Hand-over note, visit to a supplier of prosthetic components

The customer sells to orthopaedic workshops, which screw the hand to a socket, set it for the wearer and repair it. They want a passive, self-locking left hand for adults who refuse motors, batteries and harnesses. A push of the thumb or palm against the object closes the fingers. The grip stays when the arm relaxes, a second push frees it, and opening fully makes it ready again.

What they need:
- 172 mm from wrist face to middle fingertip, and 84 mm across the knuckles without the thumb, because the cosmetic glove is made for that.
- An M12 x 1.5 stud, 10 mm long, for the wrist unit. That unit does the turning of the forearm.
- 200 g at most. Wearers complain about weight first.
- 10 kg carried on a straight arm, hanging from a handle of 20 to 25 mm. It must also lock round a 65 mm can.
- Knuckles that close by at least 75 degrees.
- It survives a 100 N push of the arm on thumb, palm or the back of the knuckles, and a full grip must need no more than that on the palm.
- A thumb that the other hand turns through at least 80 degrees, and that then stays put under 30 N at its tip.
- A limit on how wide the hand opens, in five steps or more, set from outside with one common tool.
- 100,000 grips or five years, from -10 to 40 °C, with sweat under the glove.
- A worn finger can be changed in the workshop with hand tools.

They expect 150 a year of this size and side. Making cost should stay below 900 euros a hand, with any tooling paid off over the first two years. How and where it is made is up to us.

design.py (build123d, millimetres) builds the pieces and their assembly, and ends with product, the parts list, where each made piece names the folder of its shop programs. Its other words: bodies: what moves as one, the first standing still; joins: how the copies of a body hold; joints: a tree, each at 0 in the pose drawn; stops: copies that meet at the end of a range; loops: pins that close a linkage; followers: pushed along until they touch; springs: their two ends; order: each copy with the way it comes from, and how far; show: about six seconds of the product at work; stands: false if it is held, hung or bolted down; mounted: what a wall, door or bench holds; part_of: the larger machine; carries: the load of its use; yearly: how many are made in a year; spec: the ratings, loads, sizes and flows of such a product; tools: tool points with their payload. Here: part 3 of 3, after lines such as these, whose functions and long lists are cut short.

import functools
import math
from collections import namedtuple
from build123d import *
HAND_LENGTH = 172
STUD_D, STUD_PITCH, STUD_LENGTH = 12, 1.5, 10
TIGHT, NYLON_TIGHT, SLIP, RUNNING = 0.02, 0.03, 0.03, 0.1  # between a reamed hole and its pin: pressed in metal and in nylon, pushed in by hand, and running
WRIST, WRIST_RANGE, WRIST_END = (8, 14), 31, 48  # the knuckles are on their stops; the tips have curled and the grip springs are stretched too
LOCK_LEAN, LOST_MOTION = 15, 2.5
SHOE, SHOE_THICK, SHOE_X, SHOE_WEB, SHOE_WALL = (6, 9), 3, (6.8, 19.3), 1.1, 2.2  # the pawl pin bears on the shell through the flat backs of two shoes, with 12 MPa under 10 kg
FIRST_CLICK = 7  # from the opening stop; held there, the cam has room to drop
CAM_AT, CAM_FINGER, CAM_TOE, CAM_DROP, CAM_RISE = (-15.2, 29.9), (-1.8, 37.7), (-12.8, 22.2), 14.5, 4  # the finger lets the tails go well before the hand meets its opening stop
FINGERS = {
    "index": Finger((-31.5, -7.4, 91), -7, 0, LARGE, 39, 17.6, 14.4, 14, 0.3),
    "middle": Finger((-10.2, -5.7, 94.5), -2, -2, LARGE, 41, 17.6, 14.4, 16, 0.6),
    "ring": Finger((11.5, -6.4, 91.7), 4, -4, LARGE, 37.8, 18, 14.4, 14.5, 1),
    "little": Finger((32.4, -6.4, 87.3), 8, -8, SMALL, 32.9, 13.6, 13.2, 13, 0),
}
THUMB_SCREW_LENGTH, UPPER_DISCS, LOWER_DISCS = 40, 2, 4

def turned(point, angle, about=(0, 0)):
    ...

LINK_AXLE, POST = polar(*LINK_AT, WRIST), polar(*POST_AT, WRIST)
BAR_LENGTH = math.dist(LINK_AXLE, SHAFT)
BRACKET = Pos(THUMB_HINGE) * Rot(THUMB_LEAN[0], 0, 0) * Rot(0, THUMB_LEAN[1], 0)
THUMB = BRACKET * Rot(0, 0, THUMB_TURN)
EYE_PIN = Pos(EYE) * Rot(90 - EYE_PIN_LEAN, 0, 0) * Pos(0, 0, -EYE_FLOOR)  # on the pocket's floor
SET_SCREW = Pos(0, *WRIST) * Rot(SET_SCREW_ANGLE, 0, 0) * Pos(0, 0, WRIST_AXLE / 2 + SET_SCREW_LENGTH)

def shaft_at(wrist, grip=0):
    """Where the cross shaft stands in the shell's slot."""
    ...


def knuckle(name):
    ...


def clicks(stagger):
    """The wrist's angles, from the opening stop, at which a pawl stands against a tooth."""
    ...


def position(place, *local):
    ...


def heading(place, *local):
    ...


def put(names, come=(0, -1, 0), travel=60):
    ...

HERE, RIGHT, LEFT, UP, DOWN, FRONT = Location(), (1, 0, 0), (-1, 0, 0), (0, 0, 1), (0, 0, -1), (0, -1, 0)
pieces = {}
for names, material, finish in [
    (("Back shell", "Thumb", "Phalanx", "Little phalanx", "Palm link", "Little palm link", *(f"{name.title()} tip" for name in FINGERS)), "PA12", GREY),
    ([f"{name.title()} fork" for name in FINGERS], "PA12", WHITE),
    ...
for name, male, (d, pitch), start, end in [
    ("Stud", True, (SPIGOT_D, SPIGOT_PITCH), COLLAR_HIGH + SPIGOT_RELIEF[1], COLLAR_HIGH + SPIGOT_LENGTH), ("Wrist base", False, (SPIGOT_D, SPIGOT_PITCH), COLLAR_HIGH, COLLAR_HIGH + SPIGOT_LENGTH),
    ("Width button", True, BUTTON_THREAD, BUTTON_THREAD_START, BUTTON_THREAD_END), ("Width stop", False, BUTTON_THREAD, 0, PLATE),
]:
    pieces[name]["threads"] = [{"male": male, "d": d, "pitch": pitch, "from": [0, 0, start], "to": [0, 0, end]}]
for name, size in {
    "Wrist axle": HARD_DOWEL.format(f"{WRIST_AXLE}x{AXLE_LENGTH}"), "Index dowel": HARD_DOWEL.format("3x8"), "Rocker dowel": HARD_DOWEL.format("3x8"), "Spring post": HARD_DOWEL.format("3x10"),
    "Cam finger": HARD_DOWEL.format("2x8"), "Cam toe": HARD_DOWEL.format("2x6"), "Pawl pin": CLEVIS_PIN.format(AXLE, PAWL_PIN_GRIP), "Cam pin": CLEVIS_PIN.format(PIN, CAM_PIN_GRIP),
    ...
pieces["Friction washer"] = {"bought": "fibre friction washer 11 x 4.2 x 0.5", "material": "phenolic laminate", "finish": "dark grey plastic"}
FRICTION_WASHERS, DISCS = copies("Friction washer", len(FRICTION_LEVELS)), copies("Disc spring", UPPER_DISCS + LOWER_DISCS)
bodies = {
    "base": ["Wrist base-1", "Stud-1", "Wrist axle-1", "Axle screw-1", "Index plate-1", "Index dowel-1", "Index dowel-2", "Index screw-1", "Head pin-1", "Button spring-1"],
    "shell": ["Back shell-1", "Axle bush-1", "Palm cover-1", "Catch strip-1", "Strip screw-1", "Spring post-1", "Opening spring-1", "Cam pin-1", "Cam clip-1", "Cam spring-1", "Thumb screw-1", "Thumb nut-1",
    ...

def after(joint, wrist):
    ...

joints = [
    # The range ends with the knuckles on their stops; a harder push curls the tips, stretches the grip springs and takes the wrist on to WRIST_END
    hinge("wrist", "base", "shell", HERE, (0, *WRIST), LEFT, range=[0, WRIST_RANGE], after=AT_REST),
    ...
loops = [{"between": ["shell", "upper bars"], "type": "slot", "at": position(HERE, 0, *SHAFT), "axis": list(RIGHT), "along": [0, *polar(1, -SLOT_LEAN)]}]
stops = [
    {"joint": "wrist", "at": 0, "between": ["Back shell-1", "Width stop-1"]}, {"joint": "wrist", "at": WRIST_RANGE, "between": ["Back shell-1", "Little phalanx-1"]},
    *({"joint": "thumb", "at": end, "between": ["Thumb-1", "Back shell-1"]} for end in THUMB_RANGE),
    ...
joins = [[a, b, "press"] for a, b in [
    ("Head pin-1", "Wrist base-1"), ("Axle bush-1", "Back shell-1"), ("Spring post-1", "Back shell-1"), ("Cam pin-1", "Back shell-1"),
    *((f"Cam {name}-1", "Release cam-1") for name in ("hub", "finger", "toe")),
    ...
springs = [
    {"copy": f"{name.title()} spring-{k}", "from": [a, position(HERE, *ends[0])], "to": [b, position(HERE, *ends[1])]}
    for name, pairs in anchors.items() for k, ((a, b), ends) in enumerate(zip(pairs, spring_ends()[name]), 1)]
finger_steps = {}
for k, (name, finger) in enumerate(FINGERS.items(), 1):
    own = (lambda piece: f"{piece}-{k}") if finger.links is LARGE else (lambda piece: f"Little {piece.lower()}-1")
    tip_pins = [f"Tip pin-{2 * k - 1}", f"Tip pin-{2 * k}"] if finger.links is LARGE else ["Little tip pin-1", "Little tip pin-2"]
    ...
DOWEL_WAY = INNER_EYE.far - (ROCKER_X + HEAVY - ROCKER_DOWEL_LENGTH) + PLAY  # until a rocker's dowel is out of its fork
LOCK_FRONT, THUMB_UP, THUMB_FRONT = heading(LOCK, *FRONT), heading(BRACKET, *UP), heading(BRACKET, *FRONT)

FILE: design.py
order = [
    {"put": ["Back shell-1"]}, put("Axle bush-1", RIGHT, 10), put("Spring post-1", heading(EYE_PIN, *UP), 30), put("Opening spring-1"),
    put("Thumb-1", heading(THUMB, 0, 1, 0), 40), {"put": FRICTION_WASHERS, "path": [heading(BRACKET, 7.5, 0, 0), heading(BRACKET, 0, -30, 0)]},
    *(put(name, THUMB_FRONT, 30) for name in ("Thumb washer-2", *DISCS[:UPPER_DISCS - 1:-1])), put("Thumb nut-1", heading(BRACKET, *DOWN), 30),
    put("Thumb washer-1", THUMB_UP), *(put(name, THUMB_UP) for name in DISCS[:UPPER_DISCS]), put("Thumb screw-1", THUMB_UP, 90),
    {"group": "cam", "steps": [{"put": ["Release cam-1"]}, put(["Cam hub-1", "Cam finger-1", "Cam toe-1"], LEFT, 15)]},
    {"group": "pack", "steps": [{"put": ["Width stop-1"]}, put("Inner sector-1", LEFT, 10), put("Outer sector-1", RIGHT, 10), put(["Sector rivet-1", "Sector rivet-2"], RIGHT, 15)]},
    {"group": "upper bars", "steps": [{"put": ["Upper bar-1"]}, put(["Guide pin-1", "Guide pin-2"], RIGHT, 10), put("Upper bar-2", RIGHT, 10)]},
    {"group": "base", "steps": [
        {"put": ["Wrist base-1"]}, put("Stud-1", DOWN, 20), put("Head pin-1", LEFT, 15), put(["Index dowel-1", "Index dowel-2"], RIGHT, 20),
        put("Link axle-1", LEFT, 30), put("Lower bar-2", RIGHT, 20), put("@upper bars", LEFT, 20), put("Lower bar-1", LEFT, 20),
        put("Button spring-1", RIGHT, 15), put("@pack", RIGHT, 20), put("Index plate-1", RIGHT, 20), put("Index screw-1", RIGHT, 20)]},
    *({"put": [f"Pawl shoe-{k}"], "path": [[sign * (SHOE_THICK + 1), 0, 0], [0, -40, 0]]} for k, sign in ((1, 1), (2, -1))),
    put("Pawl carrier-1"), put("@base"), put("Wrist axle-1", RIGHT), put("Axle screw-1", heading(SET_SCREW, *UP), 25), put("Width button-1", RIGHT, 25),
    put(["Pawl spring-1", "Pawl spring-2"], LOCK_FRONT, 40), put(["Pawl-1", "Pawl-2"], (0, -1, 0.6), 40), put(["Pawl washer-1", "Pawl washer-2", "Pawl spacer-1"], LOCK_FRONT, 40), put("Pawl pin-1", RIGHT, 35), put("Pawl clip-1", LOCK_FRONT, 5),
    put("@cam", (0, -1, 1), 30), put("Cam pin-1", RIGHT, 25), put("Cam clip-1", LOCK_FRONT, 20), put("Cam spring-1", LOCK_FRONT, 40), *finger_steps["middle"], *finger_steps["ring"],
    *(step for k, sign, fork_name in ((1, -1, "Index fork-1"), (2, 1, "Little fork-1")) for step in (
        {"group": f"rocker {k}", "steps": [{"put": [f"Rocker-{k}"]}, put(f"Rocker dowel-{k}", (-sign, 0, 0), 10), put(fork_name, (sign, 0, 0), 10), put(f"Head pin-{k + 1}", (sign, 0, 0), 15)]},
        {"put": [f"@rocker {k}"], "path": [[sign * DOWEL_WAY, -RUNNING, 0], [0, -40, 0]]})),
    put(["Shaft spacer-1", "Shaft spacer-2"], DOWN, 8), put("Cross shaft-1", RIGHT), put(["Shaft clip-1", "Shaft clip-2"], UP, 5), *finger_steps["index"], *finger_steps["little"],
    put(["Grip spring-1", "Grip spring-2"]), {"put": ["Catch strip-1"], "path": [[0, -0.7, 0], [0, -0.8, -1.5], [0, 0, -2.5], [0, -40, 0]]}, put("Strip screw-1"), put("Palm cover-1"),
]


def pose(seconds, wrist, curl=0, **more):
    return {"move": {**after("", wrist), **{f"{name} middle": curl for name in FINGERS}, **more}, "seconds": seconds}


def grasp(touch, wrapped, click, curl):
    """A push closes the fingers on the object, curls their tips and stretches the grip springs. Let go, the shell falls back on the pawl and the cam drops;
    the fingers stay where they are. A second push lifts the pawls, and opening resets the cam."""
    stretch = lambda wrist: round(math.dist(turned(LINK_AXLE, wrist, WRIST), shaft_at(wrapped)) - BAR_LENGTH, 2)
    gripping = lambda seconds, wrist, **more: pose(seconds, wrist, curl, grip=stretch(wrist), **more)
    pushed, held = click + 0.8, click - LOST_MOTION
    return [
        pose(0.6, touch), pose(0.3, wrapped, curl), gripping(0.4, pushed), gripping(0.1, click, carrier=0), gripping(0.2, held, carrier=LOST_MOTION), gripping(0.4, held, release=CAM_DROP),
        gripping(0.2, pushed, carrier=0), pose(0.2, wrapped, curl), pose(0.2, touch), pose(0.3, FIRST_CLICK - LOST_MOTION), pose(0.2, 0, release=0)]


product = {
    "name": "Self-locking prosthetic hand, left, 172 mm",
    "yearly": 150,
    "part_of": "arm prosthesis", "stands": False, "mounted": ["Stud-1"],
    "pieces": pieces, "bodies": bodies, "joins": joins, "joints": joints, "loops": loops, "stops": stops, "springs": springs, "order": order,
    "followers": [{"joint": f"{name} pawl", "between": [f"Pawl-{k}", f"{name.title()} sector-1", "Cam finger-1"], "toward": -1} for k, name in enumerate(("inner", "outer"), 1)],
    "tools": [{"on": "Palm link-2", "at": position(knuckle("middle"), 0, -10.6, 25), "payload_kg": 10}],
    "show": [pose(0.6, 0, thumb=60), *grasp(17.5, 20.5, clicks(0)[5], curl=12), pose(0.6, 0, thumb=0), *grasp(12, 23, clicks(0)[6], curl=55)],
    "carries": [{"on": ["Palm link-1", "Palm link-2", "Palm link-3", "Little palm link-1"], "newtons": 100, "way": list(UP)}],
    "spec": {
        "size": [None, None, HAND_LENGTH + STUD_LENGTH], "grams": 200, "mates": [["Stud-1", f"M{STUD_D}x{STUD_PITCH}"]],
        "work": [{"drive": "wrist", "by": "arm", "out": "middle knuckle", "travel": 75, "newtons": 250}],
        "loads": [  # the arm's full push on the thumb, the palm or the back of the knuckles, and the palm bar's pull under 10 kg in the shut hand
            {"on": "Thumb-1", "newtons": 100, "way": [0, 1, 0], "at": position(THUMB, 0, 46, 44)}, {"on": "Palm cover-1", "newtons": 100, "way": [0, 1, 0], "at": position(HERE, 0, -26, 50)},
            {"on": "Back shell-1", "newtons": 100, "way": list(FRONT), "at": position(HERE, 0, 1, 86)}, {"joint": "grip", "newtons": 440}],
    },
}
